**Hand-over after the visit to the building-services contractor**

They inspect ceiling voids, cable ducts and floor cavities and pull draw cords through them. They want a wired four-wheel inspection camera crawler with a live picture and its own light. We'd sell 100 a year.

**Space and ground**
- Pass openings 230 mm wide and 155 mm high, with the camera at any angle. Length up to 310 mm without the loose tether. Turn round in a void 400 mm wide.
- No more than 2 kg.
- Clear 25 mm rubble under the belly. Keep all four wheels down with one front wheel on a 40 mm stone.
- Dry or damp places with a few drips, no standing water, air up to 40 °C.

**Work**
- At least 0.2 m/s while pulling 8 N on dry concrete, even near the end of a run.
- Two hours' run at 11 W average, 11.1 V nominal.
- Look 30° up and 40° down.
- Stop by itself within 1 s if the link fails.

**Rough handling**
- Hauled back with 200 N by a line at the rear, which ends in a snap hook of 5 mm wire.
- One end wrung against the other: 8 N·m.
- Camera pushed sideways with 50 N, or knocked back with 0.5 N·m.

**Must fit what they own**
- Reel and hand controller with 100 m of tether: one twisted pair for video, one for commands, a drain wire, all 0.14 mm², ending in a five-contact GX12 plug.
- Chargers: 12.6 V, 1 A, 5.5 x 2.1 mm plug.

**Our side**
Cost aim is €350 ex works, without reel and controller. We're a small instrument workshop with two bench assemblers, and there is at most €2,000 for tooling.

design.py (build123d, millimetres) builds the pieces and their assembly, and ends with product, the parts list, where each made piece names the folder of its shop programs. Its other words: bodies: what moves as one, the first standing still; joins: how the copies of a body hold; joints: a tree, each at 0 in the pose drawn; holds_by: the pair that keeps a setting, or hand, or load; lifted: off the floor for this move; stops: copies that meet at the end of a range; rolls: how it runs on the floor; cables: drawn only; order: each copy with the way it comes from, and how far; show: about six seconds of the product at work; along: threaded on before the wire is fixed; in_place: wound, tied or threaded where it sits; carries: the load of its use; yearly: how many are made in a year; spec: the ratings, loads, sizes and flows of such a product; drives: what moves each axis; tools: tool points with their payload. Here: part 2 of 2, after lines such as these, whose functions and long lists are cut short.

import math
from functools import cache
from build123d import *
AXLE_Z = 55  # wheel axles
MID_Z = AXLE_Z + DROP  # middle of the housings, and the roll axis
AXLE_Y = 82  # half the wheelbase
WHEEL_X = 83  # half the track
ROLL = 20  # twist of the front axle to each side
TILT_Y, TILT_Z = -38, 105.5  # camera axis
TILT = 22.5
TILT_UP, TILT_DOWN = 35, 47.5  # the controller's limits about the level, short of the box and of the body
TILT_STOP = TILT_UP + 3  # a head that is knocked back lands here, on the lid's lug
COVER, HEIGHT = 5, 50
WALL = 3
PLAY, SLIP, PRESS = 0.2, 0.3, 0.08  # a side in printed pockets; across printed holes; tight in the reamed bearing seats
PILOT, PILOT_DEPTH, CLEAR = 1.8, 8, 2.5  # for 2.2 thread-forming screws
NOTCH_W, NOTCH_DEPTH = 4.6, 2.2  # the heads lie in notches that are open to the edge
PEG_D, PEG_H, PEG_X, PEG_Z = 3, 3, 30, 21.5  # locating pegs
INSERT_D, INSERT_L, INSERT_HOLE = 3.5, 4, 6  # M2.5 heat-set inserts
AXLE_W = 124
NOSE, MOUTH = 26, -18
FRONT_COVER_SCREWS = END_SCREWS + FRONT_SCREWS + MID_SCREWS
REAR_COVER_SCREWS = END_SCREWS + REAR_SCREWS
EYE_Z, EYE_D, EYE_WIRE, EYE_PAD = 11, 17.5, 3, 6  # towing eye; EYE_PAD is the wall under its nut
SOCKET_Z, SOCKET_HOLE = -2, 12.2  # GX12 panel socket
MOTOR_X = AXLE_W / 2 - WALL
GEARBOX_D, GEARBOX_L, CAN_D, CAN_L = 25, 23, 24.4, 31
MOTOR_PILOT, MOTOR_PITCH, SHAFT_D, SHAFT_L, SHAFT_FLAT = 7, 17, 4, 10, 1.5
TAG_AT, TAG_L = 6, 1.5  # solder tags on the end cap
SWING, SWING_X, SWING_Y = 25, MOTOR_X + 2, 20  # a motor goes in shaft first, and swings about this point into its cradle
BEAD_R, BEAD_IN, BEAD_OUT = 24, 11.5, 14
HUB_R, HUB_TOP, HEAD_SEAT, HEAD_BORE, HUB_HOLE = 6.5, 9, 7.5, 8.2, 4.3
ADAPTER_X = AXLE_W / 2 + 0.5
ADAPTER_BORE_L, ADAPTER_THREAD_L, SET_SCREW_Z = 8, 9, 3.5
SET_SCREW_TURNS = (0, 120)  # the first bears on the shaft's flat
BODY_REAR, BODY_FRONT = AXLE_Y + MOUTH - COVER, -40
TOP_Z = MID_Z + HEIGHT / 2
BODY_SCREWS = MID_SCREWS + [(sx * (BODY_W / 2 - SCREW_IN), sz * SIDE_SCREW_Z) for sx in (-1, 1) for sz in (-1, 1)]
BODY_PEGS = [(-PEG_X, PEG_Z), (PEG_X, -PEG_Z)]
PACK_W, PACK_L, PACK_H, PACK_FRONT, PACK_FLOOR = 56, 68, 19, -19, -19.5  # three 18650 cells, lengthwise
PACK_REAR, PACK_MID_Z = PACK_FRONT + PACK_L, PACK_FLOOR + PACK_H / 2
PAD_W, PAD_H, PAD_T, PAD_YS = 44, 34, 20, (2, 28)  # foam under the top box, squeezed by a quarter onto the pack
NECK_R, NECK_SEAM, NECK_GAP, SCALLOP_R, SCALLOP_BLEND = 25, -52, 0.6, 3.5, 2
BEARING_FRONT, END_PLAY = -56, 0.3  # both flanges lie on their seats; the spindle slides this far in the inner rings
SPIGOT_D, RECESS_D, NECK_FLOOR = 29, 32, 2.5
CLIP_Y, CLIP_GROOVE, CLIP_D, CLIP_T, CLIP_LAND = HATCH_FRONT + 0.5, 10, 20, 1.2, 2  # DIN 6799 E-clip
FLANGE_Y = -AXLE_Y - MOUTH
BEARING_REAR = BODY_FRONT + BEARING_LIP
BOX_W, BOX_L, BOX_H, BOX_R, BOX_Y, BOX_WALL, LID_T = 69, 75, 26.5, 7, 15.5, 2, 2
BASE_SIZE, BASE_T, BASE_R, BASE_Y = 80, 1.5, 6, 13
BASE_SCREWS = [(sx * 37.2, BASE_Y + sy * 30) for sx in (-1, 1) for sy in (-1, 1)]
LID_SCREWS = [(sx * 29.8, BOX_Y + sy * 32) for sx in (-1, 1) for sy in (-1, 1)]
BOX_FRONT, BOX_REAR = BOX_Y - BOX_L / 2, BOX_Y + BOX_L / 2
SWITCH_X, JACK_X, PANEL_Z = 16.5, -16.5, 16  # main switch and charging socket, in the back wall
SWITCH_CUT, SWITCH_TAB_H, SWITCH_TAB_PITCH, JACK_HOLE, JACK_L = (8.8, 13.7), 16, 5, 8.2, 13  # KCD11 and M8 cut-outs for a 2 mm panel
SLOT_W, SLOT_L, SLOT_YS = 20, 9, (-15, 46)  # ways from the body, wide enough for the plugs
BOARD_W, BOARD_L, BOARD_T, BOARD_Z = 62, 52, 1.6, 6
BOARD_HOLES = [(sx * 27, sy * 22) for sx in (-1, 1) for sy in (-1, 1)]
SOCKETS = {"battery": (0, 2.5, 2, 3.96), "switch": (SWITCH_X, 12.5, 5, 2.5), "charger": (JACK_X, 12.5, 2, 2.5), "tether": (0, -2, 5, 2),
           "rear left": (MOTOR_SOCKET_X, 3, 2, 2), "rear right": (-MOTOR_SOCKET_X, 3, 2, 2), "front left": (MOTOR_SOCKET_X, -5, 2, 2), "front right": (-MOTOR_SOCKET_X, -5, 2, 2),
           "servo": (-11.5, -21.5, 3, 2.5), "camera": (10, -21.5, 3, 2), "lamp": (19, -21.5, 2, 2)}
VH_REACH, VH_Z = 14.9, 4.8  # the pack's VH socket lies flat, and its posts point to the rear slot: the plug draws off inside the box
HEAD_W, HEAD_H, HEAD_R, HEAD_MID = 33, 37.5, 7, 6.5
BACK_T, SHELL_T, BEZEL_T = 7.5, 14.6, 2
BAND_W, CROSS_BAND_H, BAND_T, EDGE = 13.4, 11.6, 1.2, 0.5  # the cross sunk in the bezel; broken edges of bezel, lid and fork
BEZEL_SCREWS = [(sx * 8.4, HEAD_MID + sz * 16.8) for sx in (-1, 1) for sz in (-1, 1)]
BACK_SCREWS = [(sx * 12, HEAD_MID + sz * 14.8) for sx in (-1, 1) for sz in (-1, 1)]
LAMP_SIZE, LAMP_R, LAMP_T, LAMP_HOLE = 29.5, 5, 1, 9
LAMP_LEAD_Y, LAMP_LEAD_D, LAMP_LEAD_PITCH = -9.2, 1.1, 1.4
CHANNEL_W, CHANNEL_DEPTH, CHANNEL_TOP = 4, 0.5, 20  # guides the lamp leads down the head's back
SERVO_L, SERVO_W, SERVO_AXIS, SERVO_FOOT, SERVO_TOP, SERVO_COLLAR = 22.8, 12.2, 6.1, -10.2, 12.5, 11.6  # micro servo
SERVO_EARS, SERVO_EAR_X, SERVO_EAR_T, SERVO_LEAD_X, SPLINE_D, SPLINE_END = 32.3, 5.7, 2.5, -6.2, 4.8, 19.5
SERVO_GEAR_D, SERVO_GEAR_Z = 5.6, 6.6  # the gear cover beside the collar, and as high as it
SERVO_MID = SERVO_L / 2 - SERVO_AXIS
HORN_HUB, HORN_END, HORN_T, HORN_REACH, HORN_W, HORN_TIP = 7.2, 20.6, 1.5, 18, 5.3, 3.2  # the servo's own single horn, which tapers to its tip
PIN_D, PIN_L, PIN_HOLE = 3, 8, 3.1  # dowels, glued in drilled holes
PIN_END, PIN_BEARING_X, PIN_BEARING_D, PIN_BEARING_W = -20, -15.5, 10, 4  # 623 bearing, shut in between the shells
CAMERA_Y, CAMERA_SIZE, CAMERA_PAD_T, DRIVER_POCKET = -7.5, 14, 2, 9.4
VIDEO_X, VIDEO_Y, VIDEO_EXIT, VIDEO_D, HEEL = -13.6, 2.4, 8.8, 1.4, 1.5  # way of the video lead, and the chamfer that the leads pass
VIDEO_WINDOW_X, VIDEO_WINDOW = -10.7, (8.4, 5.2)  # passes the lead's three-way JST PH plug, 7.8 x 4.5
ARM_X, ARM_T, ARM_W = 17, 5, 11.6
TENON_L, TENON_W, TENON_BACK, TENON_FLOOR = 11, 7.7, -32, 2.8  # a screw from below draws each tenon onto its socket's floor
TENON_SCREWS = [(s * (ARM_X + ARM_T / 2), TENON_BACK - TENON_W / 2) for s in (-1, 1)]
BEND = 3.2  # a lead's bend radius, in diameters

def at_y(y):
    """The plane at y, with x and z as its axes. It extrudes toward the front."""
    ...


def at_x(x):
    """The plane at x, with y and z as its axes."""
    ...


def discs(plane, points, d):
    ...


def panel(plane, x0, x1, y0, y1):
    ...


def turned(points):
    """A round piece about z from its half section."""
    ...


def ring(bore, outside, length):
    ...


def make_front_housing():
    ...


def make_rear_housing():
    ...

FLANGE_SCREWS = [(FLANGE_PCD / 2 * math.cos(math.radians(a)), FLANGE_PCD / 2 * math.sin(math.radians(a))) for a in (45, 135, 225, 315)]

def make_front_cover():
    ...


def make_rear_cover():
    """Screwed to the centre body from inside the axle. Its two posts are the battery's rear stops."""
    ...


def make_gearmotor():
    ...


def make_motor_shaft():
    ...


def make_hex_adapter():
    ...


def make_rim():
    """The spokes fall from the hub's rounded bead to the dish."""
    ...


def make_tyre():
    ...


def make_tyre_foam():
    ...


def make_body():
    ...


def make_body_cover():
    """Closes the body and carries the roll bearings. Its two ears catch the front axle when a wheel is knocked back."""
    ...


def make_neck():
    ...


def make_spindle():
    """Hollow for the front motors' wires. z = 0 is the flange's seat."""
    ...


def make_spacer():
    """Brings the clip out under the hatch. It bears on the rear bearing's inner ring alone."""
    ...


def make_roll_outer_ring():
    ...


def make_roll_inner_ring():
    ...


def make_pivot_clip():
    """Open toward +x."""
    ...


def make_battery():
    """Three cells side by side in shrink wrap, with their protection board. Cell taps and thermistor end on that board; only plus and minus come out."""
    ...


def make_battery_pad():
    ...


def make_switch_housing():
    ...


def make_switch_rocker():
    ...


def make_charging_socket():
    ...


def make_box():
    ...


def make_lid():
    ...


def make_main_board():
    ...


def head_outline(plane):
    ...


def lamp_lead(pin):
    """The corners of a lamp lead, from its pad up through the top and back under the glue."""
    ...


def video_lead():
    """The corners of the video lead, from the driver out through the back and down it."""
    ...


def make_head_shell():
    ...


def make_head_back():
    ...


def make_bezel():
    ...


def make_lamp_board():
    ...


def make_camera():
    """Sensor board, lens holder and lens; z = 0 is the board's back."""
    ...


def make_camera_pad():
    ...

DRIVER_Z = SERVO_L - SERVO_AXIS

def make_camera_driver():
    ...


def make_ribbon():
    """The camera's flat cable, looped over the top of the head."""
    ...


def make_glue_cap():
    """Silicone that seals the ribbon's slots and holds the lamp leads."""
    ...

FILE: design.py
def make_glue_dab():
    """Silicone that shuts the window in the head's back and grips the video lead."""
    with BuildPart() as dab:
        with Locations((VIDEO_WINDOW_X, BACK_T, VIDEO_EXIT)):
            Box(VIDEO_WINDOW[0] + 3, 4.4, VIDEO_WINDOW[1] + 3)
        fillet(dab.edges(), 2)
        extrude(head_outline(at_y(BACK_T)), amount=BACK_T, mode=Mode.SUBTRACT)
        corners = [(VIDEO_X, VIDEO_Y, VIDEO_EXIT), *video_lead()[-2:]]
        with BuildLine(mode=Mode.PRIVATE) as way:
            FilletPolyline(*corners, radius=BEND * VIDEO_D)
        with BuildSketch(Plane(corners[0], z_dir=(0, 1, 0))):
            Circle(VIDEO_D / 2 + 0.05)
        sweep(path=way.line, mode=Mode.SUBTRACT)
    return dab.part


def make_servo():
    half, end = SERVO_W / 2, HEAD_W / 2
    with BuildPart() as servo:
        extrude(panel(at_x(SERVO_FOOT), -half, half, -SERVO_AXIS, SERVO_L - SERVO_AXIS), amount=SERVO_TOP - SERVO_FOOT)
        extrude(panel(at_x(SERVO_EAR_X), -half, half, SERVO_MID - SERVO_EARS / 2, SERVO_MID + SERVO_EARS / 2), amount=SERVO_EAR_T)
        extrude(discs(at_x(SERVO_EAR_X), [(0, SERVO_MID + s * 13.9) for s in (-1, 1)], 2), amount=SERVO_EAR_T, mode=Mode.SUBTRACT)
        extrude(discs(at_x(SERVO_TOP), [(0, 0)], SERVO_COLLAR), amount=end - SERVO_TOP)
        extrude(discs(at_x(SERVO_TOP), [(0, SERVO_GEAR_Z)], SERVO_GEAR_D), amount=end - SERVO_TOP)
        extrude(discs(at_x(end), [(0, 0)], SPLINE_D + 0.1), amount=-4, mode=Mode.SUBTRACT)
    return servo.part


def make_servo_output():
    with BuildPart() as output:
        extrude(discs(at_x(SPLINE_END), [(0, 0)], SPLINE_D), amount=SERVO_TOP + 0.1 - SPLINE_END)
        with BuildSketch(at_x(SPLINE_END)):  # 21-tooth spline
            with PolarLocations(SPLINE_D / 2, 21):
                Rectangle(0.5, 0.3)
        extrude(amount=-2.6, mode=Mode.SUBTRACT)
        extrude(discs(at_x(SPLINE_END), [(0, 0)], 2), amount=-5, mode=Mode.SUBTRACT)
    return output.part


def horn_outline(plane, play=0):
    root, tip, end = HORN_W / 2 + play, HORN_TIP / 2 + play, HORN_TIP / 2 - HORN_REACH
    with BuildSketch(plane) as sketch:
        Circle(HORN_HUB / 2 + play)
        Polygon((-root, 0), (-tip, end), (tip, end), (root, 0), align=None)
        with Locations((0, end)):
            Circle(tip)
    return sketch.sketch


def make_servo_horn():
    with BuildPart() as horn:
        extrude(horn_outline(at_x(HORN_END)), amount=-HORN_T)
        extrude(discs(at_x(HORN_END), [(0, 0)], HORN_HUB), amount=ARM_X - HORN_END)
        add(make_servo_output(), mode=Mode.SUBTRACT)
        extrude(discs(at_x(HORN_END), [(0, 0)], 2.2), amount=ARM_X - HORN_END, mode=Mode.SUBTRACT)
    return horn.part


def arm(side):
    """An upright of the camera's fork, about the tilt axis, with the tenon that stands in the body."""
    foot, back = TOP_Z - TILT_Z, TENON_BACK - TILT_Y
    with BuildPart() as upright:
        with BuildSketch(at_x(side * ARM_X)):
            Circle(ARM_W / 2)
            add(panel(Plane.XY, -ARM_W / 2, ARM_W / 2, foot + PLAY, 0))
            add(panel(Plane.XY, back - TENON_W, back, foot - TENON_L, foot + PLAY))
        extrude(amount=side * ARM_T)
        outer = upright.faces().sort_by(Axis.X)[-(side > 0)]
        chamfer(outer.edges().filter_by_position(Axis.Z, foot / 2 - 1, ARM_W), EDGE)
        extrude(discs(Plane.XY.offset(foot - TENON_L), [(side * (ARM_X + ARM_T / 2), back - TENON_W / 2)], PILOT), amount=PILOT_DEPTH - 0.5, mode=Mode.SUBTRACT)
    return upright.part


def make_horn_arm():
    with BuildPart() as upright:
        add(arm(1))
        extrude(horn_outline(at_x(ARM_X), 0.1), amount=HORN_END - ARM_X, mode=Mode.SUBTRACT)
        extrude(discs(at_x(ARM_X), [(0, 0)], 2.4), amount=ARM_T, mode=Mode.SUBTRACT)
    return upright.part


def make_pin_arm():
    with BuildPart() as upright:
        add(arm(-1))
        extrude(discs(at_x(-ARM_X), [(0, 0)], 5), amount=ARM_X + PIN_BEARING_X)
        extrude(discs(at_x(PIN_END), [(0, 0)], PIN_HOLE), amount=PIN_L, mode=Mode.SUBTRACT)
    return upright.part


# ---------------------------------------------------------------- Tether and towing eye
PLUG_Y = AXLE_Y + NOSE - WALL + 1
PLUG_L, TETHER_D, SLEEVE_D = 34, 3.5, 5
SLEEVE_R, SLEEVE_TURN, SLEEVE_RUN = 15, 48, 19


def make_eye():
    with BuildPart() as eye:
        with Locations(Location((0, 0, EYE_D / 2), (90, 0, 0))):
            Torus((EYE_D - EYE_WIRE) / 2, EYE_WIRE / 2)
        add(turned([(0, -13), (1.6, -13), (2, -12.6), (2, 0), (3.5, 0), (3.5, 2.5), (2, 4.2), (0, 4.2)]))
    return eye.part


GX_PINS = [(2.7 * math.sin(math.radians(72 * k)), -2.7 * math.cos(math.radians(72 * k))) for k in (-1, -2, 0, 2, 1)]  # GX12: five contacts on a 5.4 circle, from right to left


def make_tether_socket():
    with BuildPart() as socket:
        add(turned([(0, -6.5), (6, -6.5), (6, -2), (7.5, -2), (7.5, 0), (6, 0), (6, 9.1), (5.6, 9.5), (4.7, 9.5), (4.7, 1), (0, 1)]))
        with BuildSketch(Plane.XY.offset(-10)):
            with Locations(*GX_PINS):
                Circle(0.5)
        extrude(amount=17.5)
    return socket.part


def make_tether_plug():
    with BuildPart() as plug:
        add(turned([(0, 0), (4.65, 0), (4.65, 8.7), (5.35, 8.7), (5.35, 10), (4.65, 10), (4.65, 12.2), (5, 12.2), (5, 18), (5.6, 18.3), (5.6, 24), (3.8, 26), (3.8, PLUG_L),
                    (SLEEVE_D / 2, PLUG_L), (SLEEVE_D / 2, PLUG_L - 8), (0, PLUG_L - 8)]))
        with BuildSketch(Plane.XY.offset(PLUG_L - 6)):  # the cable clamp
            RectangleRounded(10, 8.4, 2.5)
            Circle(SLEEVE_D / 2, mode=Mode.SUBTRACT)
        extrude(amount=4)
        extrude(discs(Plane.XZ, [(s * 3.7, PLUG_L - 4) for s in (-1, 1)], 2.4), amount=4.9, both=True)
        with BuildSketch():
            with Locations(*GX_PINS):
                Circle(0.52)
        extrude(amount=8, mode=Mode.SUBTRACT)
    return plug.part


def make_plug_ring():
    with BuildPart() as collar:
        add(turned([(6, 4.3), (7.5, 4.3), (7.5, 12.1), (4.75, 12.1), (4.75, 10), (6, 10)]))
        with BuildSketch(Plane.XY.offset(4.3)):
            with PolarLocations(7.5, 24):
                Rectangle(0.7, 0.8)
        extrude(amount=8, mode=Mode.SUBTRACT)
    return collar.part


def make_sleeve():
    """Heat-shrink on the tether's end, from the plug's clamp outward along +y."""
    with BuildPart() as sleeve:
        with BuildLine() as path:
            Line((0, -8), (0, 0))
            bend = JernArc((0, 0), (0, 1), SLEEVE_R, -SLEEVE_TURN)
            Line(bend @ 1, bend @ 1 + (bend % 1) * SLEEVE_RUN)
        with BuildSketch(at_y(-8)):
            Circle(SLEEVE_D / 2)
            Circle(TETHER_D / 2 + 0.1, mode=Mode.SUBTRACT)
        sweep(path=path.line)
    return sleeve.part


# ---------------------------------------------------------------- Standard parts
def pan_screw(d, length, head, high, point):
    """Cross-recessed pan head; point is the length of the tapered tip."""
    tip = d / 10 if point > d / 2 else d / 2 - point
    with BuildPart() as screw:
        add(turned([(0, -length), (tip, -length), (d / 2, point - length), (d / 2, 0), (head / 2, 0), (head / 2, high / 2), (0.43 * head, 0.8 * high), (0.3 * head, high), (0, high)]))
        with BuildSketch(Plane.XY.offset(high)):
            Rectangle(0.55 * head, 0.13 * head)
            Rectangle(0.13 * head, 0.55 * head)
        extrude(amount=-high / 2, mode=Mode.SUBTRACT)
    return screw.part


def socket_screw(section, key, depth):
    with BuildPart() as screw:
        add(turned(section))
        with BuildSketch(Plane.XY.offset(section[-1][1])):
            RegularPolygon(key / 2, 6, major_radius=False)
        extrude(amount=-depth, mode=Mode.SUBTRACT)
    return screw.part


def make_countersunk_screw(d, length, key):
    return socket_screw([(0, -length), (0.4 * d, -length), (d / 2, d / 10 - length), (d / 2, -0.62 * d), (1.12 * d, 0), (0, 0)], key, 0.43 * d)


def make_wheel_screw():
    return socket_screw([(0, -10), (1.55, -10), (2, -9.5), (2, 0), (3.8, 0), (3.8, 0.33), (3.4, 0.95), (2.6, 1.7), (1.55, 2.2), (0, 2.2)], 2.5, 1.5)


def make_set_screw():
    return socket_screw([(0, -4), (1.15, -4), (1.5, -3.65), (1.5, 0), (0, 0)], 1.5, 1.5)


def hex_nut(d, flats, high):
    with BuildPart() as nut:
        with BuildSketch():
            RegularPolygon(flats / 2, 6, major_radius=False)
            Circle(d / 2, mode=Mode.SUBTRACT)
        extrude(amount=high)
    return nut.part


def make_lock_nut():
    with BuildPart() as nut:
        add(hex_nut(4, 7, 3.2))
        add(turned([(2, 3.2), (3.3, 3.2), (2.8, 5), (2, 5)]))
    return nut.part


def make_dowel():
    return turned([(0, 0), (1.2, 0), (PIN_D / 2, 0.3), (PIN_D / 2, PIN_L - 0.3), (1.2, PIN_L), (0, PIN_L)])


def make_insert():
    return turned([(1.25, -INSERT_L), (INSERT_D / 2, -INSERT_L), (INSERT_D / 2, 0), (1.25, 0)])


# ---------------------------------------------------------------- Places
CHASSIS = Location((0, 0, MID_Z))
REAR = Location((0, AXLE_Y, MID_Z))
FRONT = Location((0, -AXLE_Y, MID_Z), (0, 0, 180))
DECK = Location((0, 0, TOP_Z))
FORK = Location((0, TILT_Y, TILT_Z))
HEAD = FORK * Rot(-TILT, 0, 0)
CORNERS = {"rear left": (1, AXLE_Y), "rear right": (-1, AXLE_Y), "front left": (1, -AXLE_Y), "front right": (-1, -AXLE_Y)}
SWITCH = DECK * Location((SWITCH_X, BOX_REAR, PANEL_Z), (-90, 0, 90))
PACK = CHASSIS * Pos(0, PACK_FRONT + PACK_L / 2, PACK_MID_Z)


def wheels(x):
    """At each wheel, x from the middle, with z outward."""
    return [Location((side * x, y, AXLE_Z), (0, side * 90, 0)) for side, y in CORNERS.values()]


def set_screws():
    return [p * Rot(0, 0, turn) * Location((r + 4, 0, 0), (0, 90, 0)) for p in wheels(ADAPTER_X + SET_SCREW_Z) for turn, r in zip(SET_SCREW_TURNS, (SHAFT_FLAT, SHAFT_D / 2 - 0.01))]


def rearward(y, points=((0, 0),)):
    """At (x, z) in the plane at y, with z toward +y."""
    return [Location((x, y, z), (-90, 0, 0)) for x, z in points]


def forward(y, points=((0, 0),)):
    return [Location((x, y, z), (90, 0, 0)) for x, z in points]


if __name__ == "__main__":
    gearmotor, motor_shaft, adapter, rim, tyre, tyre_foam = make_gearmotor(), make_motor_shaft(), make_hex_adapter(), make_rim(), make_tyre(), make_tyre_foam()
    motor_screw, neck_screw, wheel_screw, set_screw = make_countersunk_screw(3, 6, 2), make_countersunk_screw(3, 12, 2), make_wheel_screw(), make_set_screw()
    cover_screw, board_screw, box_screw = pan_screw(2.2, 9.5, 4.2, 1.8, 1.8), pan_screw(2.2, 6.5, 4.2, 1.8, 1.8), pan_screw(2.5, 6, 5, 2.1, 0.3)
    horn_screw, bezel_screw, back_screw = pan_screw(2, 6, 4, 1.6, 0.25), pan_screw(1.4, 6, 2.7, 1.15, 1.1), pan_screw(1.4, 12, 2.7, 1.15, 1.1)
    outer_ring, inner_ring, dowel, insert, battery_pad = make_roll_outer_ring(), make_roll_inner_ring(), make_dowel(), make_insert(), make_battery_pad()
    bearings = [CHASSIS * rearward(BEARING_FRONT)[0], CHASSIS * forward(BEARING_REAR)[0]]
    seat = MOUTH - COVER + NOTCH_DEPTH
    socket_at, plug_at = [(0, SOCKET_Z)], Pos(0, PLUG_Y, MID_Z + SOCKET_Z)
    assembly = Compound(children=[
        CHASSIS * make_body(),  # Body-1
        CHASSIS * make_body_cover(),  # Body cover-1
        REAR * make_rear_cover(),  # Rear cover-1
        REAR * make_rear_housing(),  # Rear housing-1
        FRONT * make_front_cover(),  # Front cover-1
        FRONT * make_front_housing(),  # Front housing-1
        CHASSIS * make_neck(),  # Neck-1
        *[FRONT * p * cover_screw for p in forward(seat, FRONT_COVER_SCREWS)],  # Cover screw
        *[REAR * p * cover_screw for p in forward(seat, REAR_COVER_SCREWS)],  # Cover screw
        *[REAR * p * cover_screw for p in rearward(MOUTH - NOTCH_DEPTH, BODY_SCREWS)],  # Cover screw
        *[CHASSIS * p * cover_screw for p in forward(BODY_FRONT - COVER + NOTCH_DEPTH, BODY_SCREWS)],  # Cover screw
        *[DECK * Location((x, y, -TENON_L - TENON_FLOOR), (180, 0, 0)) * cover_screw for x, y in TENON_SCREWS],  # Fork screw
        *[CHASSIS * p * dowel for p in rearward(BODY_FRONT - PEG_H, BODY_PEGS)],  # Dowel
        FORK * Location((PIN_END, 0, 0), (0, 90, 0)) * dowel,  # Dowel-3
        CHASSIS * rearward(FLANGE_Y)[0] * make_spindle(),  # Spindle-1
        *[CHASSIS * p * neck_screw for p in rearward(NECK_FLOOR - BODY_REAR, FLANGE_SCREWS)],  # Neck screw
        *[p * outer_ring for p in bearings],  # Roll bearing outer ring
        *[p * inner_ring for p in bearings],  # Roll bearing inner ring
        CHASSIS * rearward(BEARING_REAR)[0] * make_spacer(),  # Spacer-1
        CHASSIS * rearward(CLIP_Y)[0] * Rot(0, 0, 90) * make_pivot_clip(),  # Pivot clip-1
        *[p * gearmotor for p in wheels(MOTOR_X)],  # Gearmotor
        *[p * motor_shaft for p in wheels(MOTOR_X)],  # Motor shaft
        *[p * Pos(0, s * MOTOR_PITCH / 2, -0.1) * motor_screw for p in wheels(AXLE_W / 2) for s in (-1, 1)],  # Motor screw
        *[p * adapter for p in wheels(ADAPTER_X)],  # Hex adapter
        *[p * set_screw for p in set_screws()],  # Set screw
        *[p * rim for p in wheels(WHEEL_X)],  # Rim
        *[p * tyre for p in wheels(WHEEL_X)],  # Tyre
        *[p * tyre_foam for p in wheels(WHEEL_X - BEAD_IN)],  # Tyre foam
        *[p * wheel_screw for p in wheels(WHEEL_X + HEAD_SEAT)],  # Wheel screw
        PACK * make_battery(),  # Battery-1
        *[DECK * rearward(y - PAD_T / 2, [(0, -PAD_H / 2)])[0] * battery_pad for y in PAD_YS],  # Battery pad
        SWITCH * make_switch_housing(),  # Switch-1
        SWITCH * Location((0, 0, 1), (0, -10, 0)) * make_switch_rocker(),  # Switch rocker-1
        DECK * rearward(BOX_REAR, [(JACK_X, PANEL_Z)])[0] * make_charging_socket(),  # Charging socket-1
        DECK * forward(BOX_REAR - BOX_WALL, [(JACK_X, PANEL_Z)])[0] * hex_nut(8, 13, 4),  # Charging socket nut-1
        REAR * rearward(NOSE, [(0, EYE_Z)])[0] * make_eye(),  # Towing eye-1
        REAR * forward(NOSE - EYE_PAD, [(0, EYE_Z)])[0] * ring(4.3, 9, 0.8),  # Eye washer-1
        REAR * forward(NOSE - EYE_PAD - 0.8, [(0, EYE_Z)])[0] * make_lock_nut(),  # Eye nut-1
        REAR * rearward(NOSE - WALL, socket_at)[0] * make_tether_socket(),  # Tether socket-1
        REAR * rearward(NOSE, socket_at)[0] * hex_nut(12, 14, 2),  # Tether socket nut-1
        plug_at * Rot(-90, 0, 0) * make_tether_plug(),  # Tether plug-1
        plug_at * Rot(-90, 0, 0) * make_plug_ring(),  # Tether plug ring-1
        plug_at * Pos(0, PLUG_L, 0) * make_sleeve(),  # Tether sleeve-1
        DECK * make_box(),  # Top box-1
        DECK * Pos(0, 0, BOX_H) * make_lid(),  # Lid-1
        *[DECK * Pos(x, y, z) * insert for points, z in ((BASE_SCREWS, 0), (LID_SCREWS, BOX_H)) for x, y in points],  # Insert
        *[DECK * Pos(x, y, z) * box_screw for points, z in ((BASE_SCREWS, BASE_T), (LID_SCREWS, BOX_H + LID_T)) for x, y in points],  # Box screw
        DECK * Pos(0, BOX_Y, BOARD_Z) * make_main_board(),  # Main board-1
        *[DECK * Pos(x, y + BOX_Y, BOARD_Z + BOARD_T) * board_screw for x, y in BOARD_HOLES],  # Board screw
        FORK * make_horn_arm(),  # Horn arm-1
        FORK * make_pin_arm(),  # Pin arm-1
        HEAD * make_head_shell(),  # Head shell-1
        HEAD * make_head_back(),  # Head back-1
        HEAD * make_bezel(),  # Bezel-1
        *[HEAD * p * bezel_screw for p in forward(-SHELL_T - BEZEL_T, BEZEL_SCREWS)],  # Bezel screw
        *[HEAD * p * back_screw for p in rearward(BACK_T, BACK_SCREWS)],  # Back screw
        HEAD * make_servo(),  # Servo-1
        FORK * make_servo_output(),  # Servo output-1
        FORK * make_servo_horn(),  # Servo horn-1
        FORK * Location((ARM_X + ARM_T, 0, 0), (0, 90, 0)) * horn_screw,  # Horn screw-1
        FORK * Location((PIN_BEARING_X, 0, 0), (0, 90, 0)) * ring(5.4, PIN_BEARING_D, PIN_BEARING_W),  # Tilt bearing outer ring-1
        FORK * Location((PIN_BEARING_X, 0, 0), (0, 90, 0)) * ring(PIN_D, 5.25, PIN_BEARING_W),  # Tilt bearing inner ring-1
        HEAD * forward(-SERVO_W / 2, [(0, HEAD_MID)])[0] * make_camera_pad(),  # Camera pad-1
        HEAD * forward(CAMERA_Y, [(0, HEAD_MID)])[0] * make_camera(),  # Camera-1
        HEAD * forward(LAMP_T - SHELL_T, [(0, HEAD_MID)])[0] * make_lamp_board(),  # Lamp board-1
        HEAD * Pos(0, 0, DRIVER_Z) * make_camera_driver(),  # Camera driver-1
        HEAD * make_ribbon(),  # Camera ribbon-1
        HEAD * make_glue_cap(),  # Glue cap-1
        HEAD * make_glue_dab(),  # Glue dab-1
    ])

# ---------------------------------------------------------------- Wiring
UP, DOWN, BACK, AHEAD, LEFT, RIGHT = (0, 0, 1), (0, 0, -1), (0, 1, 0), (0, -1, 0), (1, 0, 0), (-1, 0, 0)
BOARD_TOP = TOP_Z + BOARD_Z + BOARD_T
ARCH_Z = (TOP_Z + BOX_H - 5, TOP_Z + BOX_H - 2.8)  # the leads arch over to their plugs in two layers
PACK_TOP = MID_Z + PACK_FLOOR + PACK_H
RISER_YS = (SLOT_YS[1] - 1, SLOT_YS[1] + 2)  # where the pack's leads and the rear axle's come up through the rear slot
RISER_SPREAD = 0.7  # in the slot the rear axle's leads lie closer than their pins
DRIP_Z = TOP_Z + 10  # the camera's leads hang in a loop before the box, which sheds drips and pays out as the head tilts


def lead(d, colour, *corners):
    """A lead along straight runs between (body, point) corners, each rounded."""
    points, through = [Vector(p) for _, p in corners], []
    ways = [(b - a).normalized() for a, b in zip(points, points[1:])]
    through.append((corners[0][0], points[0], ways[0]))
    for (body, _), point, come, go in zip(corners[1:], points[1:], ways, ways[1:]):
        back = BEND * d * math.tan(math.radians(come.get_angle(go)) / 2)
        through += [(body, point - come * back, come), (body, point + go * back, go)]
    through.append((corners[-1][0], points[-1], ways[-1]))
    through = [b for a, b in zip([None] + through, through) if a is None or (b[1] - a[1]).length > 0.3]
    return {"d": d, "finish": colour + " plastic", "through": [[body, [round(v, 2) for v in p], [round(v, 3) for v in way]] for body, p, way in through]}


def on(body, *points):
    return [(body, p) for p in points]


def in_head(*points):
    return [("camera", tuple((HEAD * Pos(p)).position)) for p in points]


def socket_pins(name):
    x, y, pins, pitch = SOCKETS[name]
    return [(x + (k - (pins - 1) / 2) * pitch, y) for k in range(pins)]


def to_socket(x, y, layer, name, pin):
    """From x, y in one of the two layers over into a plug on the main board."""
    px, py = socket_pins(name)[pin]
    return on("frame", (x, y, ARCH_Z[layer]), (px, BOX_Y + py, ARCH_Z[layer]), (px, BOX_Y + py, BOARD_TOP))


def from_rear_axle(x, z, name, pin):
    """Behind the pack, and up through the rear slot in the order of the pins."""
    px, y = RISER_SPREAD * socket_pins(name)[pin][0], (PACK_REAR + BODY_REAR) / 2
    return on("frame", (x, y, z), (x, y, PACK_TOP + 10), (px, RISER_YS[1], TOP_Z - 7)) + to_socket(px, RISER_YS[1], 1, name, pin)


def from_camera(x, y, name, pin):
    """Up out of the loop and in through the notch."""
    return on("frame", (x, y, DRIP_Z), (x, y, ARCH_Z[1])) + to_socket(x, BOX_FRONT + BOX_WALL + 2, 1, name, pin)


def harness():
    tag_x, front_slot, leads = MOTOR_X - GEARBOX_L - CAN_L - TAG_L / 2 - 0.1, SLOT_YS[0], []
    for name, (side, y) in CORNERS.items():
        for pin, (k, colour) in enumerate(((1, "red"), (-1, "black"))):  # on all four motors, red runs from the same tag to the plug's first pin
            x, tag_y, z = side * tag_x, y + k * TAG_AT, AXLE_Z - side * k * TAG_AT
            if y > 0:  # through the rear cover's window
                way = on("frame", (x, tag_y - 1, z), (x, BODY_REAR + COVER, z)) + from_rear_axle(x + side * 0.7 - k * 0.7, z, name, pin)
            else:  # through the spindle
                bore, level = side * 1.6 - k * 0.8, MID_Z + 1.2
                way = on("front axle", (x, tag_y, z), (bore, tag_y if z < MID_Z else tag_y + 5.5, level)) + on("frame", (bore, front_slot, level)) + to_socket(bore, front_slot, 0, name, pin)
            leads.append(lead(1.3, colour, *way))
    cups = AXLE_Y + NOSE - WALL - 10
    for pin, ((x, down), colour) in enumerate(zip(GX_PINS, ("blue", "white", "black", "yellow", "green"))):
        z = MID_Z + SOCKET_Z - down
        leads.append(lead(1, colour, *on("frame", (x, cups, z)), *from_rear_axle(x, z, "tether", pin)))
    for (x, y), colour in zip(socket_pins("battery"), ("black", "red")):  # 0.75 mm2
        z = BOARD_TOP + VH_Z
        leads.append(lead(2, colour, *on("frame", (x, RISER_YS[0], PACK_TOP), (x, RISER_YS[0], z), (x, BOX_Y + y + VH_REACH, z))))
    z, tabs, tags = TOP_Z + PANEL_Z, BOX_REAR - SWITCH_TAB_H, BOX_REAR - JACK_L
    for pin, x in ((0, -1.5), (1, -0.2), (3, 0.2), (4, 1.5)):  # two leads on each of the switch's tabs
        tab = z + SWITCH_TAB_PITCH * (pin > 2)
        leads.append(lead(1.3, "red", *on("frame", (SWITCH_X + x, tabs, tab)), *to_socket(SWITCH_X + 2 * x, tabs - 2.8, 0, "switch", pin)))
    for pin, (x, _) in enumerate(socket_pins("charger")):
        leads.append(lead(1.3, ("black", "red")[pin], *on("frame", (x, tags, z + 1.2)), *to_socket(x, tags - 4, 0, "charger", pin)))

    for pin, colour in enumerate(("brown", "red", "orange")):
        x = SERVO_LEAD_X + 1.2 * (pin - 1)
        way = in_head((x, 0, -SERVO_AXIS), (x, 0, -9.7)) + on("frame", (x, BOX_FRONT - 3.5, DRIP_Z - 3)) + from_camera(x, BOX_FRONT - 3.5, "servo", pin)[1:]
        leads.append(lead(1, colour, *way))
    leads.append(lead(VIDEO_D, "dark red", *in_head(*video_lead()), *from_camera(-3, BOX_FRONT - 4.6, "camera", 1)))
    for pin, colour in enumerate(("black", "red")):
        way, out, sunk = lamp_lead(pin), (pin - 0.5) * LAMP_LEAD_PITCH, BACK_T - CHANNEL_DEPTH + LAMP_LEAD_D / 2 + 0.1
        x, _, top = way[-1]
        loop = [(x - 4, BACK_T + 5, top - 0.5), (out, BACK_T + 5, top - 4), (out, sunk, CHANNEL_TOP - 3), (out, sunk, -4 + LAMP_LEAD_PITCH * pin)]  # in the channel, where it passes the lid
        leads.append(lead(LAMP_LEAD_D, colour, *in_head(*way, *loop), *from_camera(7 + out, BOX_FRONT - 3.8, "lamp", pin)))
    y, z, turn = PLUG_Y + PLUG_L, MID_Z + SOCKET_Z, math.radians(SLEEVE_TURN)
    slant = [math.sin(turn), math.cos(turn), 0]
    bend = Vector(SLEEVE_R * (1 - math.cos(turn)), y + SLEEVE_R * math.sin(turn), z)
    tether = [([0, y - 8, z], BACK), ([0, y, z], BACK), (list(bend), slant), (list(bend + Vector(slant) * SLEEVE_RUN), slant),
              ([57, 172, 52], [1, 0, -0.15]), ([136, 180, 38], [1, 0.15, -0.2]), ([270, 216, 12], [1, 0.27, -0.15]), ([380, 245, TETHER_D / 2], [1, 0.25, 0])]
    return leads + [{"d": TETHER_D, "finish": "#55585c plastic", "through": [["frame", p, way] for p, way in tether]}]


# ---------------------------------------------------------------- Product
GREY = "#c3c5c0 plastic"
LOOK = [0, -math.cos(math.radians(TILT)), math.sin(math.radians(TILT))]  # where the camera looks
BEHIND = [-v for v in LOOK]
GEARMOTOR = "gear motor 25GA-370, 12 V, 60 rpm, 100:1 spur gearbox, 0.25 N m rated, 0.85 N m and 1.3 A at stall"
SERVO = "micro servo MG90S, 13 g, 5 V, metal gears, 0.18 N m"
WHEEL = "1.9 inch model crawler wheel, 110 x 40: five-spoke aluminium rim with 12 mm hexagon, glued rubber tyre and foam"
ROCKER = "rocker switch KCD11, 15 x 10, 1-pole, 6 A 125 V"
ROLL_BEARING = "flanged ball bearing F6801ZZ, 12 x 21 x 5"
SILICONE = "clear silicone adhesive sealant, neutral cure"  # alkoxy kind; oxime can attack copper
GX_PLUG = "tether lead's plug, GX12 with 5 contacts, 3 A, with its clamped sleeve"


def copies(name, first, last=None):
    return [f"{name}-{k}" for k in range(first, (last or first) + 1)]


def made(name, material, finish):
    return {name: {"folder": name.lower().replace(" ", "_"), "material": material, "finish": finish}}


def bought(name, material, finish, grams, **more):
    return {"bought": name, "material": material, "finish": finish, "grams": grams, **more}


def thread(male, d, pitch, start, end):
    return {"male": male, "d": d, "pitch": pitch, "from": start, "to": end}


def put(names, way=None, travel=30):
    names = [names] if isinstance(names, str) else names
    return {"put": names, "from": list(way), "travel": travel} if way else {"put": names}


def motor_steps(k, mouth):
    """A gearmotor goes in at a slant, shaft first, swings into its cradle and is screwed from outside."""
    side, y = list(CORNERS.values())[k - 1]
    swing = {"at": [side * SWING_X, y + mouth * SWING_Y, AXLE_Z], "axis": UP, "angle": -side * mouth * SWING}
    return [{"put": [f"Gearmotor-{k}", f"Motor shaft-{k}"], "turn": swing, "path": [[-side * 3, mouth * 1.4, 0], [0, mouth * 40, 0]]}, put(copies("Motor screw", 2 * k - 1, 2 * k), (side, 0, 0), 12)]


def wheel_steps(k):
    side = LEFT if k % 2 else RIGHT
    return [put(f"Hex adapter-{k}", side, 15), *[put(f"Set screw-{j}", set_screws()[j - 1].z_axis.direction, 8) for j in (2 * k - 1, 2 * k)],
            put([f"Rim-{k}", f"Tyre-{k}", f"Tyre foam-{k}"], side, 40), put(f"Wheel screw-{k}", side, 20)]


PRINTED = ["Body", "Body cover", "Rear cover", "Rear housing", "Front cover", "Front housing", "Neck", "Top box", "Lid", "Horn arm", "Pin arm", "Head shell", "Head back", "Bezel"]
pieces = {}

for name in PRINTED:
    pieces |= made(name, "ASA" if name in ("Head shell", "Head back", "Bezel") else "PETG", GREY)  # the lamps and the camera's driver warm the head
for name, material, finish in (("Hex adapter", "brass C360", "nickel"), ("Spindle", "stainless steel 303", "stainless steel"), ("Spacer", "brass C360", "brass"), ("Battery pad", "foam", "dark grey foam"),
                               ("Camera pad", "foam", "dark grey foam"), ("Main board", "FR4", "green"), ("Lamp board", "FR4", "black")):
    pieces |= made(name, material, finish)
# The set, wheel, motor, neck and horn screws carry a nylon locking patch, which their standard names leave out
pieces |= {name: {"bought": size, "finish": "blackened steel"} for name, size in (("Cover screw", "TAPPING 2.2x9.5"), ("Board screw", "TAPPING 2.2x6.5"), ("Box screw", "ISO7045 M2.5x6"), ("Horn screw", "ISO7045 M2x6"),
                                                                                  ("Motor screw", "ISO10642 M3x6"), ("Neck screw", "ISO10642 M3x12"), ("Fork screw", "TAPPING 2.2x9.5"), ("Set screw", "ISO4026 M3x4"))}
pieces |= {name: {"bought": size, "finish": "stainless steel"} for name, size in (("Bezel screw", "TAPPING 1.4x6"), ("Back screw", "TAPPING 1.4x12"), ("Wheel screw", "ISO7380 M4x10"), ("Dowel", "ISO2338 3x8"),
                                                                                  ("Eye washer", "ISO7089 M4"), ("Eye nut", "ISO10511 M4"), ("Charging socket nut", "ISO4035 M8x1"), ("Pivot clip", "DIN6799 10"))}
pieces |= {
    "Insert": {"bought": "INSERT M2.5x4"},
    "Charging socket": {"bought": "JACK 5.5x2.1"},
    "Tilt bearing outer ring": {"bought": "BEARING 623"},
    "Tilt bearing inner ring": {"bought": "BEARING 623"},
    "Roll bearing outer ring": bought(ROLL_BEARING, "bearing steel", "steel", 5),
    "Roll bearing inner ring": bought(ROLL_BEARING, "bearing steel", "steel", 2.2),
    "Rim": bought(WHEEL, "aluminium 6061-T6", "#5b5f68 anodised aluminium", 36),
    "Tyre": bought(WHEEL, "rubber NR", "black rubber", 87),
    "Tyre foam": bought(WHEEL, "foam", "dark grey foam", 19),
    "Gearmotor": bought(GEARMOTOR, "steel", "zinc steel", 90, threads=[thread(False, 3, 0.5, [0, s * MOTOR_PITCH / 2, 0], [0, s * MOTOR_PITCH / 2, -5]) for s in (-1, 1)]),
    "Motor shaft": bought(GEARMOTOR, "steel", "steel", 2),
    "Battery": bought("lithium-ion battery pack 3S 18650, 11.1 V 2.6 Ah, with 8 A protection and balancing board that reads its own thermistor; one lead, 2 x 0.75 mm2, with two-pole JST VH plug VHR-2N, pin 1 plus, pin 2 minus", "cells in pvc wrap", "blue plastic", 150),
    "Switch": bought(ROCKER, "pa66", "black plastic", 2.8),
    "Switch rocker": bought(ROCKER, "pa66", "black plastic", 0.9),
    "Towing eye": bought("eye bolt M4 x 13, ring 17.5, stainless A2", "stainless steel", "chrome", 4.5, threads=[thread(True, 4, 0.7, [0, 0, 0], [0, 0, -13])]),
    "Tether socket": bought("GX aviation connector, 12 mm panel socket, 5 pins, 125 V, 3 A", "zinc alloy, nickel plated", "nickel", 6.2, threads=[thread(True, 12, 1, [0, 0, 0], [0, 0, 9.5])]),
    "Tether socket nut": bought("thin panel nut M12x1, hexagon 14, 2 thick, brass", "brass", "nickel", 1, threads=[thread(False, 12, 1, [0, 0, 0], [0, 0, 2])]),
    "Tether plug": bought(GX_PLUG, "zinc alloy, nickel plated", "nickel", 8),
    "Tether plug ring": bought(GX_PLUG, "zinc alloy, nickel plated", "nickel", 3.6, threads=[thread(False, 12, 1, [0, 0, 4.3], [0, 0, 10])]),
    "Tether sleeve": bought(GX_PLUG, "polyolefin", "black plastic", 0.4, flexible=True),
    "Servo": bought(SERVO, "pc", "black plastic", 12.7),
    "Servo output": bought(SERVO, "brass", "brass", 0.7, threads=[thread(False, 2, 0.4, [SPLINE_END, 0, 0], [SPLINE_END - 5, 0, 0])]),
    "Servo horn": bought(SERVO, "pom", "white plastic", 0.4),
    "Camera": bought("camera sensor module 14 x 14 with 120 degree lens", "FR4, plastic and glass", "black plastic", 2),
    "Camera driver": bought("camera driver module 14 x 12, analogue video out, 5 V 0.6 W", "FR4", "green plastic", 1),
    "Camera ribbon": bought("flat flex cable 6.4 wide, 45 long", "polyimide", "#27345a plastic", 0.2, flexible=True),
    "Glue cap": bought(SILICONE, "silicone rubber", "clear", 2.3),
    "Glue dab": bought(SILICONE, "silicone rubber", "clear", 0.17),
}

product = {
    "name": "Tethered four-wheel camera crawler",
    "yearly": 100,
    "pieces": pieces,
    "bodies": {
        "frame": ["Body-1"],
        "front axle": ["Front housing-1", "Front cover-1", "Neck-1", "Spindle-1", "Spacer-1", "Pivot clip-1", *copies("Roll bearing inner ring", 1, 2), *copies("Neck screw", 1, 4),
                       *copies("Cover screw", 1, 12), *copies("Gearmotor", 3, 4), *copies("Motor screw", 5, 8)],
        **{f"{name} wheel": [f"{piece}-{k}" for piece in ("Motor shaft", "Hex adapter", "Rim", "Tyre", "Tyre foam", "Wheel screw")] + copies("Set screw", 2 * k - 1, 2 * k) for k, name in enumerate(CORNERS, 1)},
        "camera": ["Head shell-1", "Head back-1", "Bezel-1", "Servo-1", "Tilt bearing outer ring-1", "Camera pad-1", "Camera-1", "Lamp board-1", "Camera driver-1", "Camera ribbon-1", "Glue cap-1", "Glue dab-1",
                   *copies("Bezel screw", 1, 4), *copies("Back screw", 1, 4)],
        "rocker": ["Switch rocker-1"],
    },
    "joins": [
        *[[f"Insert-{k}", "Body-1" if k < 5 else "Top box-1", "press"] for k in range(1, 9)],  # knurled, and melted in with a hot tip
        ["Dowel-1", "Body-1", "glue"], ["Dowel-2", "Body-1", "glue"], ["Dowel-3", "Pin arm-1", "glue"], ["Tilt bearing inner ring-1", "Dowel-3", "press"],
        *[[f"Roll bearing outer ring-{k}", "Body cover-1", "press"] for k in (1, 2)],
        *[[f"Battery pad-{k}", "Top box-1", "glue"] for k in (1, 2)],
        ["Switch-1", "Top box-1", "snap"],
        ["Camera pad-1", "Servo-1", "glue"], ["Camera driver-1", "Servo-1", "glue"],
        *[["Glue cap-1", name, "glue"] for name in ("Head shell-1", "Head back-1", "Camera ribbon-1")],  # laid on from a tube; it also grips the lamp leads
        ["Glue dab-1", "Head back-1", "glue"],
    ],
    "joints": [
        {"name": "roll joint", "type": "hinge", "on": "frame", "moves": "front axle", "at": [0, NECK_SEAM, MID_Z], "axis": BACK, "range": [-ROLL, ROLL], "lifted": True},
        *[{"name": name, "type": "hinge", "on": "frame" if y > 0 else "front axle", "moves": f"{name} wheel", "at": [side * MOTOR_X, y, AXLE_Z], "axis": LEFT} for name, (side, y) in CORNERS.items()],
        {"name": "tilt", "type": "hinge", "on": "frame", "moves": "camera", "at": [0, TILT_Y, TILT_Z], "axis": LEFT, "range": [TILT - TILT_UP, TILT + TILT_DOWN]},
        {"name": "main switch", "type": "hinge", "on": "frame", "moves": "rocker", "at": [SWITCH_X, BOX_REAR + 1, TOP_Z + PANEL_Z], "axis": RIGHT, "range": [0, 20], "holds_by": ["Switch-1", "Switch rocker-1"]},
    ],
    "stops": [*[{"joint": "roll joint", "at": end, "between": ["Neck-1", "Body cover-1"]} for end in (-ROLL, ROLL)], {"joint": "tilt", "at": TILT - TILT_STOP, "between": ["Head back-1", "Lid-1"]}],
    "drives": [
        *[{"joint": name, "by": [f"Gearmotor-{k}", f"Motor shaft-{k}"], "rated": 0.25, "peak": 0.45, "speed": 330} for k, name in enumerate(CORNERS, 1)],  # 0.32 m/s at the pack's 11.1 V; peak at the bridge's 0.69 A
        {"joint": "tilt", "by": ["Servo-1", "Servo output-1"], "rated": 0.06, "peak": 0.18, "speed": 600},
    ],
    "tools": [{"on": "Camera-1", "at": in_head((0, -SHELL_T - BEZEL_T, HEAD_MID))[0][1], "payload_kg": 0}],
    "rolls": {"along": AHEAD, "wheels": [[name, f"Tyre-{k}"] for k, name in enumerate(CORNERS, 1)]},
    "carries": [{"on": ["Towing eye-1"], "newtons": 11, "way": BACK}],  # the drawbar pull, which is all that the tyres grip on dry concrete
    # Supply rails
    #   11.1 V (9 to 12.6), 3.5 A at most: pack and its 8 A protection > J1 (JST VH, 10 A; pin 1 plus, pin 2 minus; no balance plug fits it) > 6.3 A fuse F1 in its clips > J2 > main switch, which cuts every load.
    #   Charging, 12.6 V 1 A: socket > J3 > 2 A fuse F2 > blocking diode D2 > pack. With no charger in it the socket is dead.
    #   5 V, 2 A: step-down converter U5, for the controller U6, the RS-485 transceiver U7, the servo and, through a filter, the camera and the video line driver U8.
    # Loads and inputs
    #   Each motor has a DRV8231A bridge (3.7 A, own dead time, short-circuit cut-out): rear left U1 > J5, rear right U2 > J6, front left U3 > J7, front right U4 > J8. The two bridges of a side share their inputs.
    #   A bridge limits its motor to 0.69 A, under the 0.78 A of a hot stall at 9 V, and reports the winding's current at any throttle to an analogue input of U6, 3.6 V an ampere. The rated load takes 0.38 A.
    #   The rear motors' leads pass the cover's window, the front ones' the spindle. With both inputs high a bridge shorts its motor. There are no brakes, encoders, fans or stop button.
    #   The controller has to brake the motors after 0.5 s without commands, to cut a side when one of its motors takes over 0.4 A for 2 s, to limit the tilt,
    #   and to answer each command with the pack's voltage, the four currents and any cut; its firmware is left out
    #   Tilt servo, 0.8 A: J9 (JST XH), three wires. Camera, 0.12 A: J10 (JST PH), one three-core lead. Neither of the two plugs fits the other's socket.
    #   Lamps, 55 mA: resettable fuse F3 (holds 0.12 A, opens from 0.29 A) > J11, two wires > transistor Q1. All lie in the notch in the box's front wall.
    #   Tether: J4 > GX12 socket; one pair for commands and answers in turn, one for video, and the drain wire as signal ground. U7 reads an open, shorted or idle pair as idle, and all four lines have surge diodes.
    #   Of the tether's 100 m to the hand controller only the first 0.4 m is drawn
    #   Each lead ends in a keyed plug on the board, and is drawn to its pins without the plug's housing
    "cables": harness(),
    # The rear axle goes on first, while a driver can still reach its screws from the front. Clip, pack and leads go in through the hatch, which the box then shuts.
    "order": [
        put("Body-1"), put(copies("Insert", 1, 4), UP, 10), put(copies("Dowel", 1, 2), AHEAD, 10),
        put("Rear cover-1", BACK, 20), put(copies("Cover screw", 21, 28), BACK, 15),
        {"group": "rear axle", "steps": [
            put("Rear housing-1"), put("Towing eye-1", BACK, 20), put("Eye washer-1", AHEAD, 45), put("Eye nut-1", AHEAD, 45), put("Tether socket-1", AHEAD, 55), put("Tether socket nut-1", BACK, 25),
            *motor_steps(1, -1), *motor_steps(2, -1)]},
        put("@rear axle", BACK, 15), put(copies("Cover screw", 13, 20), AHEAD, 15),
        {"group": "pivot", "steps": [put("Body cover-1"), put(["Roll bearing outer ring-1", "Roll bearing inner ring-1"], AHEAD, 12), put(["Roll bearing outer ring-2", "Roll bearing inner ring-2"], BACK, 12)]},
        put("@pivot", AHEAD, 30), put(copies("Cover screw", 29, 36), AHEAD, 25),
        {"group": "front axle", "steps": [
            put("Front housing-1"), *motor_steps(3, 1), *motor_steps(4, 1),
            {"group": "neck", "steps": [put("Front cover-1"), put("Spindle-1", AHEAD, 50), put("Neck-1", BACK, 45), put(copies("Neck screw", 1, 4), BACK, 45)]},
            put("@neck", BACK, 10), put(copies("Cover screw", 1, 12), BACK, 20)]},
        put("@front axle", AHEAD, 45), {"put": ["Spacer-1"], "path": [[0, 22, 0], [0, 0, 40]]}, put("Pivot clip-1", UP, 40), put("Battery-1", UP, 50),
        {"group": "box", "steps": [
            put("Top box-1"), put(copies("Insert", 5, 8), UP, 10), put("Charging socket-1", BACK, 18), put("Charging socket nut-1", AHEAD, 20),
            {"put": ["Main board-1"], "path": [[0, -2, 0], [0, 0, 30]]}, put(copies("Board screw", 1, 4), UP, 30), put(["Switch-1", "Switch rocker-1"], BACK, 22), put(copies("Battery pad", 1, 2), DOWN, 10)]},
        put("@box", UP, 40), put(copies("Box screw", 1, 4), UP, 35),
        # The ribbon is latched in the driver while the head is still open.
        {"group": "camera", "steps": [
            put("Head shell-1"), put(["Servo-1", "Servo output-1", "Servo horn-1"], BEHIND, 20), put("Camera driver-1", BEHIND, 20),
            put("Camera pad-1", LOOK, 15), put("Camera-1", LOOK, 15), {"put": ["Camera ribbon-1"], "in_place": "threaded"},
            {"group": "pin arm", "steps": [put("Pin arm-1"), put("Dowel-3", LEFT, 10), put(["Tilt bearing outer ring-1", "Tilt bearing inner ring-1"], LEFT, 10)]}, put("@pin arm", BEHIND, 20),
            put("Head back-1", BEHIND, 20), put(copies("Back screw", 1, 4), BEHIND, 15),
            put("Lamp board-1", LOOK, 10), put("Bezel-1", LOOK, 10), put(copies("Bezel screw", 1, 4), LOOK, 10), {"put": ["Glue cap-1"], "in_place": "poured"}, {"put": ["Glue dab-1"], "in_place": "poured"},
            put("Horn arm-1", LEFT, 10), put("Horn screw-1", LEFT, 10)]},
        put("@camera", UP, 45), put(copies("Fork screw", 1, 2), DOWN, 50),
        {"put": ["Lid-1"], "path": [[0, 0, 2], [0, 15, 0], [0, 0, 30]]}, put(copies("Box screw", 5, 8), UP, 12),
        *[step for k in range(1, 5) for step in wheel_steps(k)],
        put(["Tether plug-1", "Tether plug ring-1", "Tether sleeve-1"], BACK, 25),
    ],
    "show": [
        {"move": {"main switch": 20}, "light": True, "seconds": 0.4},
        {"move": {"roll": 250, "tilt": TILT}, "seconds": 1.6},
        {"move": {"tilt": TILT + 40}, "seconds": 0.8},
        {"move": {"tilt": TILT - TILT_UP}, "seconds": 1},
        {"move": {"roll joint": 12}, "seconds": 0.5},
        {"move": {"roll joint": -12}, "seconds": 0.7},
        {"move": {"roll joint": 0, "tilt": 0}, "seconds": 0.4},
        {"move": {"roll": 0}, "seconds": 1.4},
    ],
    "spec": {"grams": 1600, "volts": 11.1, "watts": 11, "run_hours": 2,
             # A hand that wrings the front axle, hauls on the eye, or pushes the camera aside; a low obstacle that knocks the head onto its stop
             "loads": [{"joint": "roll joint", "newton_metres": 8}, {"joint": "tilt", "newton_metres": 0.5},
                       {"on": "Towing eye-1", "newtons": 200, "way": BACK}, {"on": "Head shell-1", "newtons": 50, "way": LEFT, "at": [0, TILT_Y, TILT_Z]}]},
}
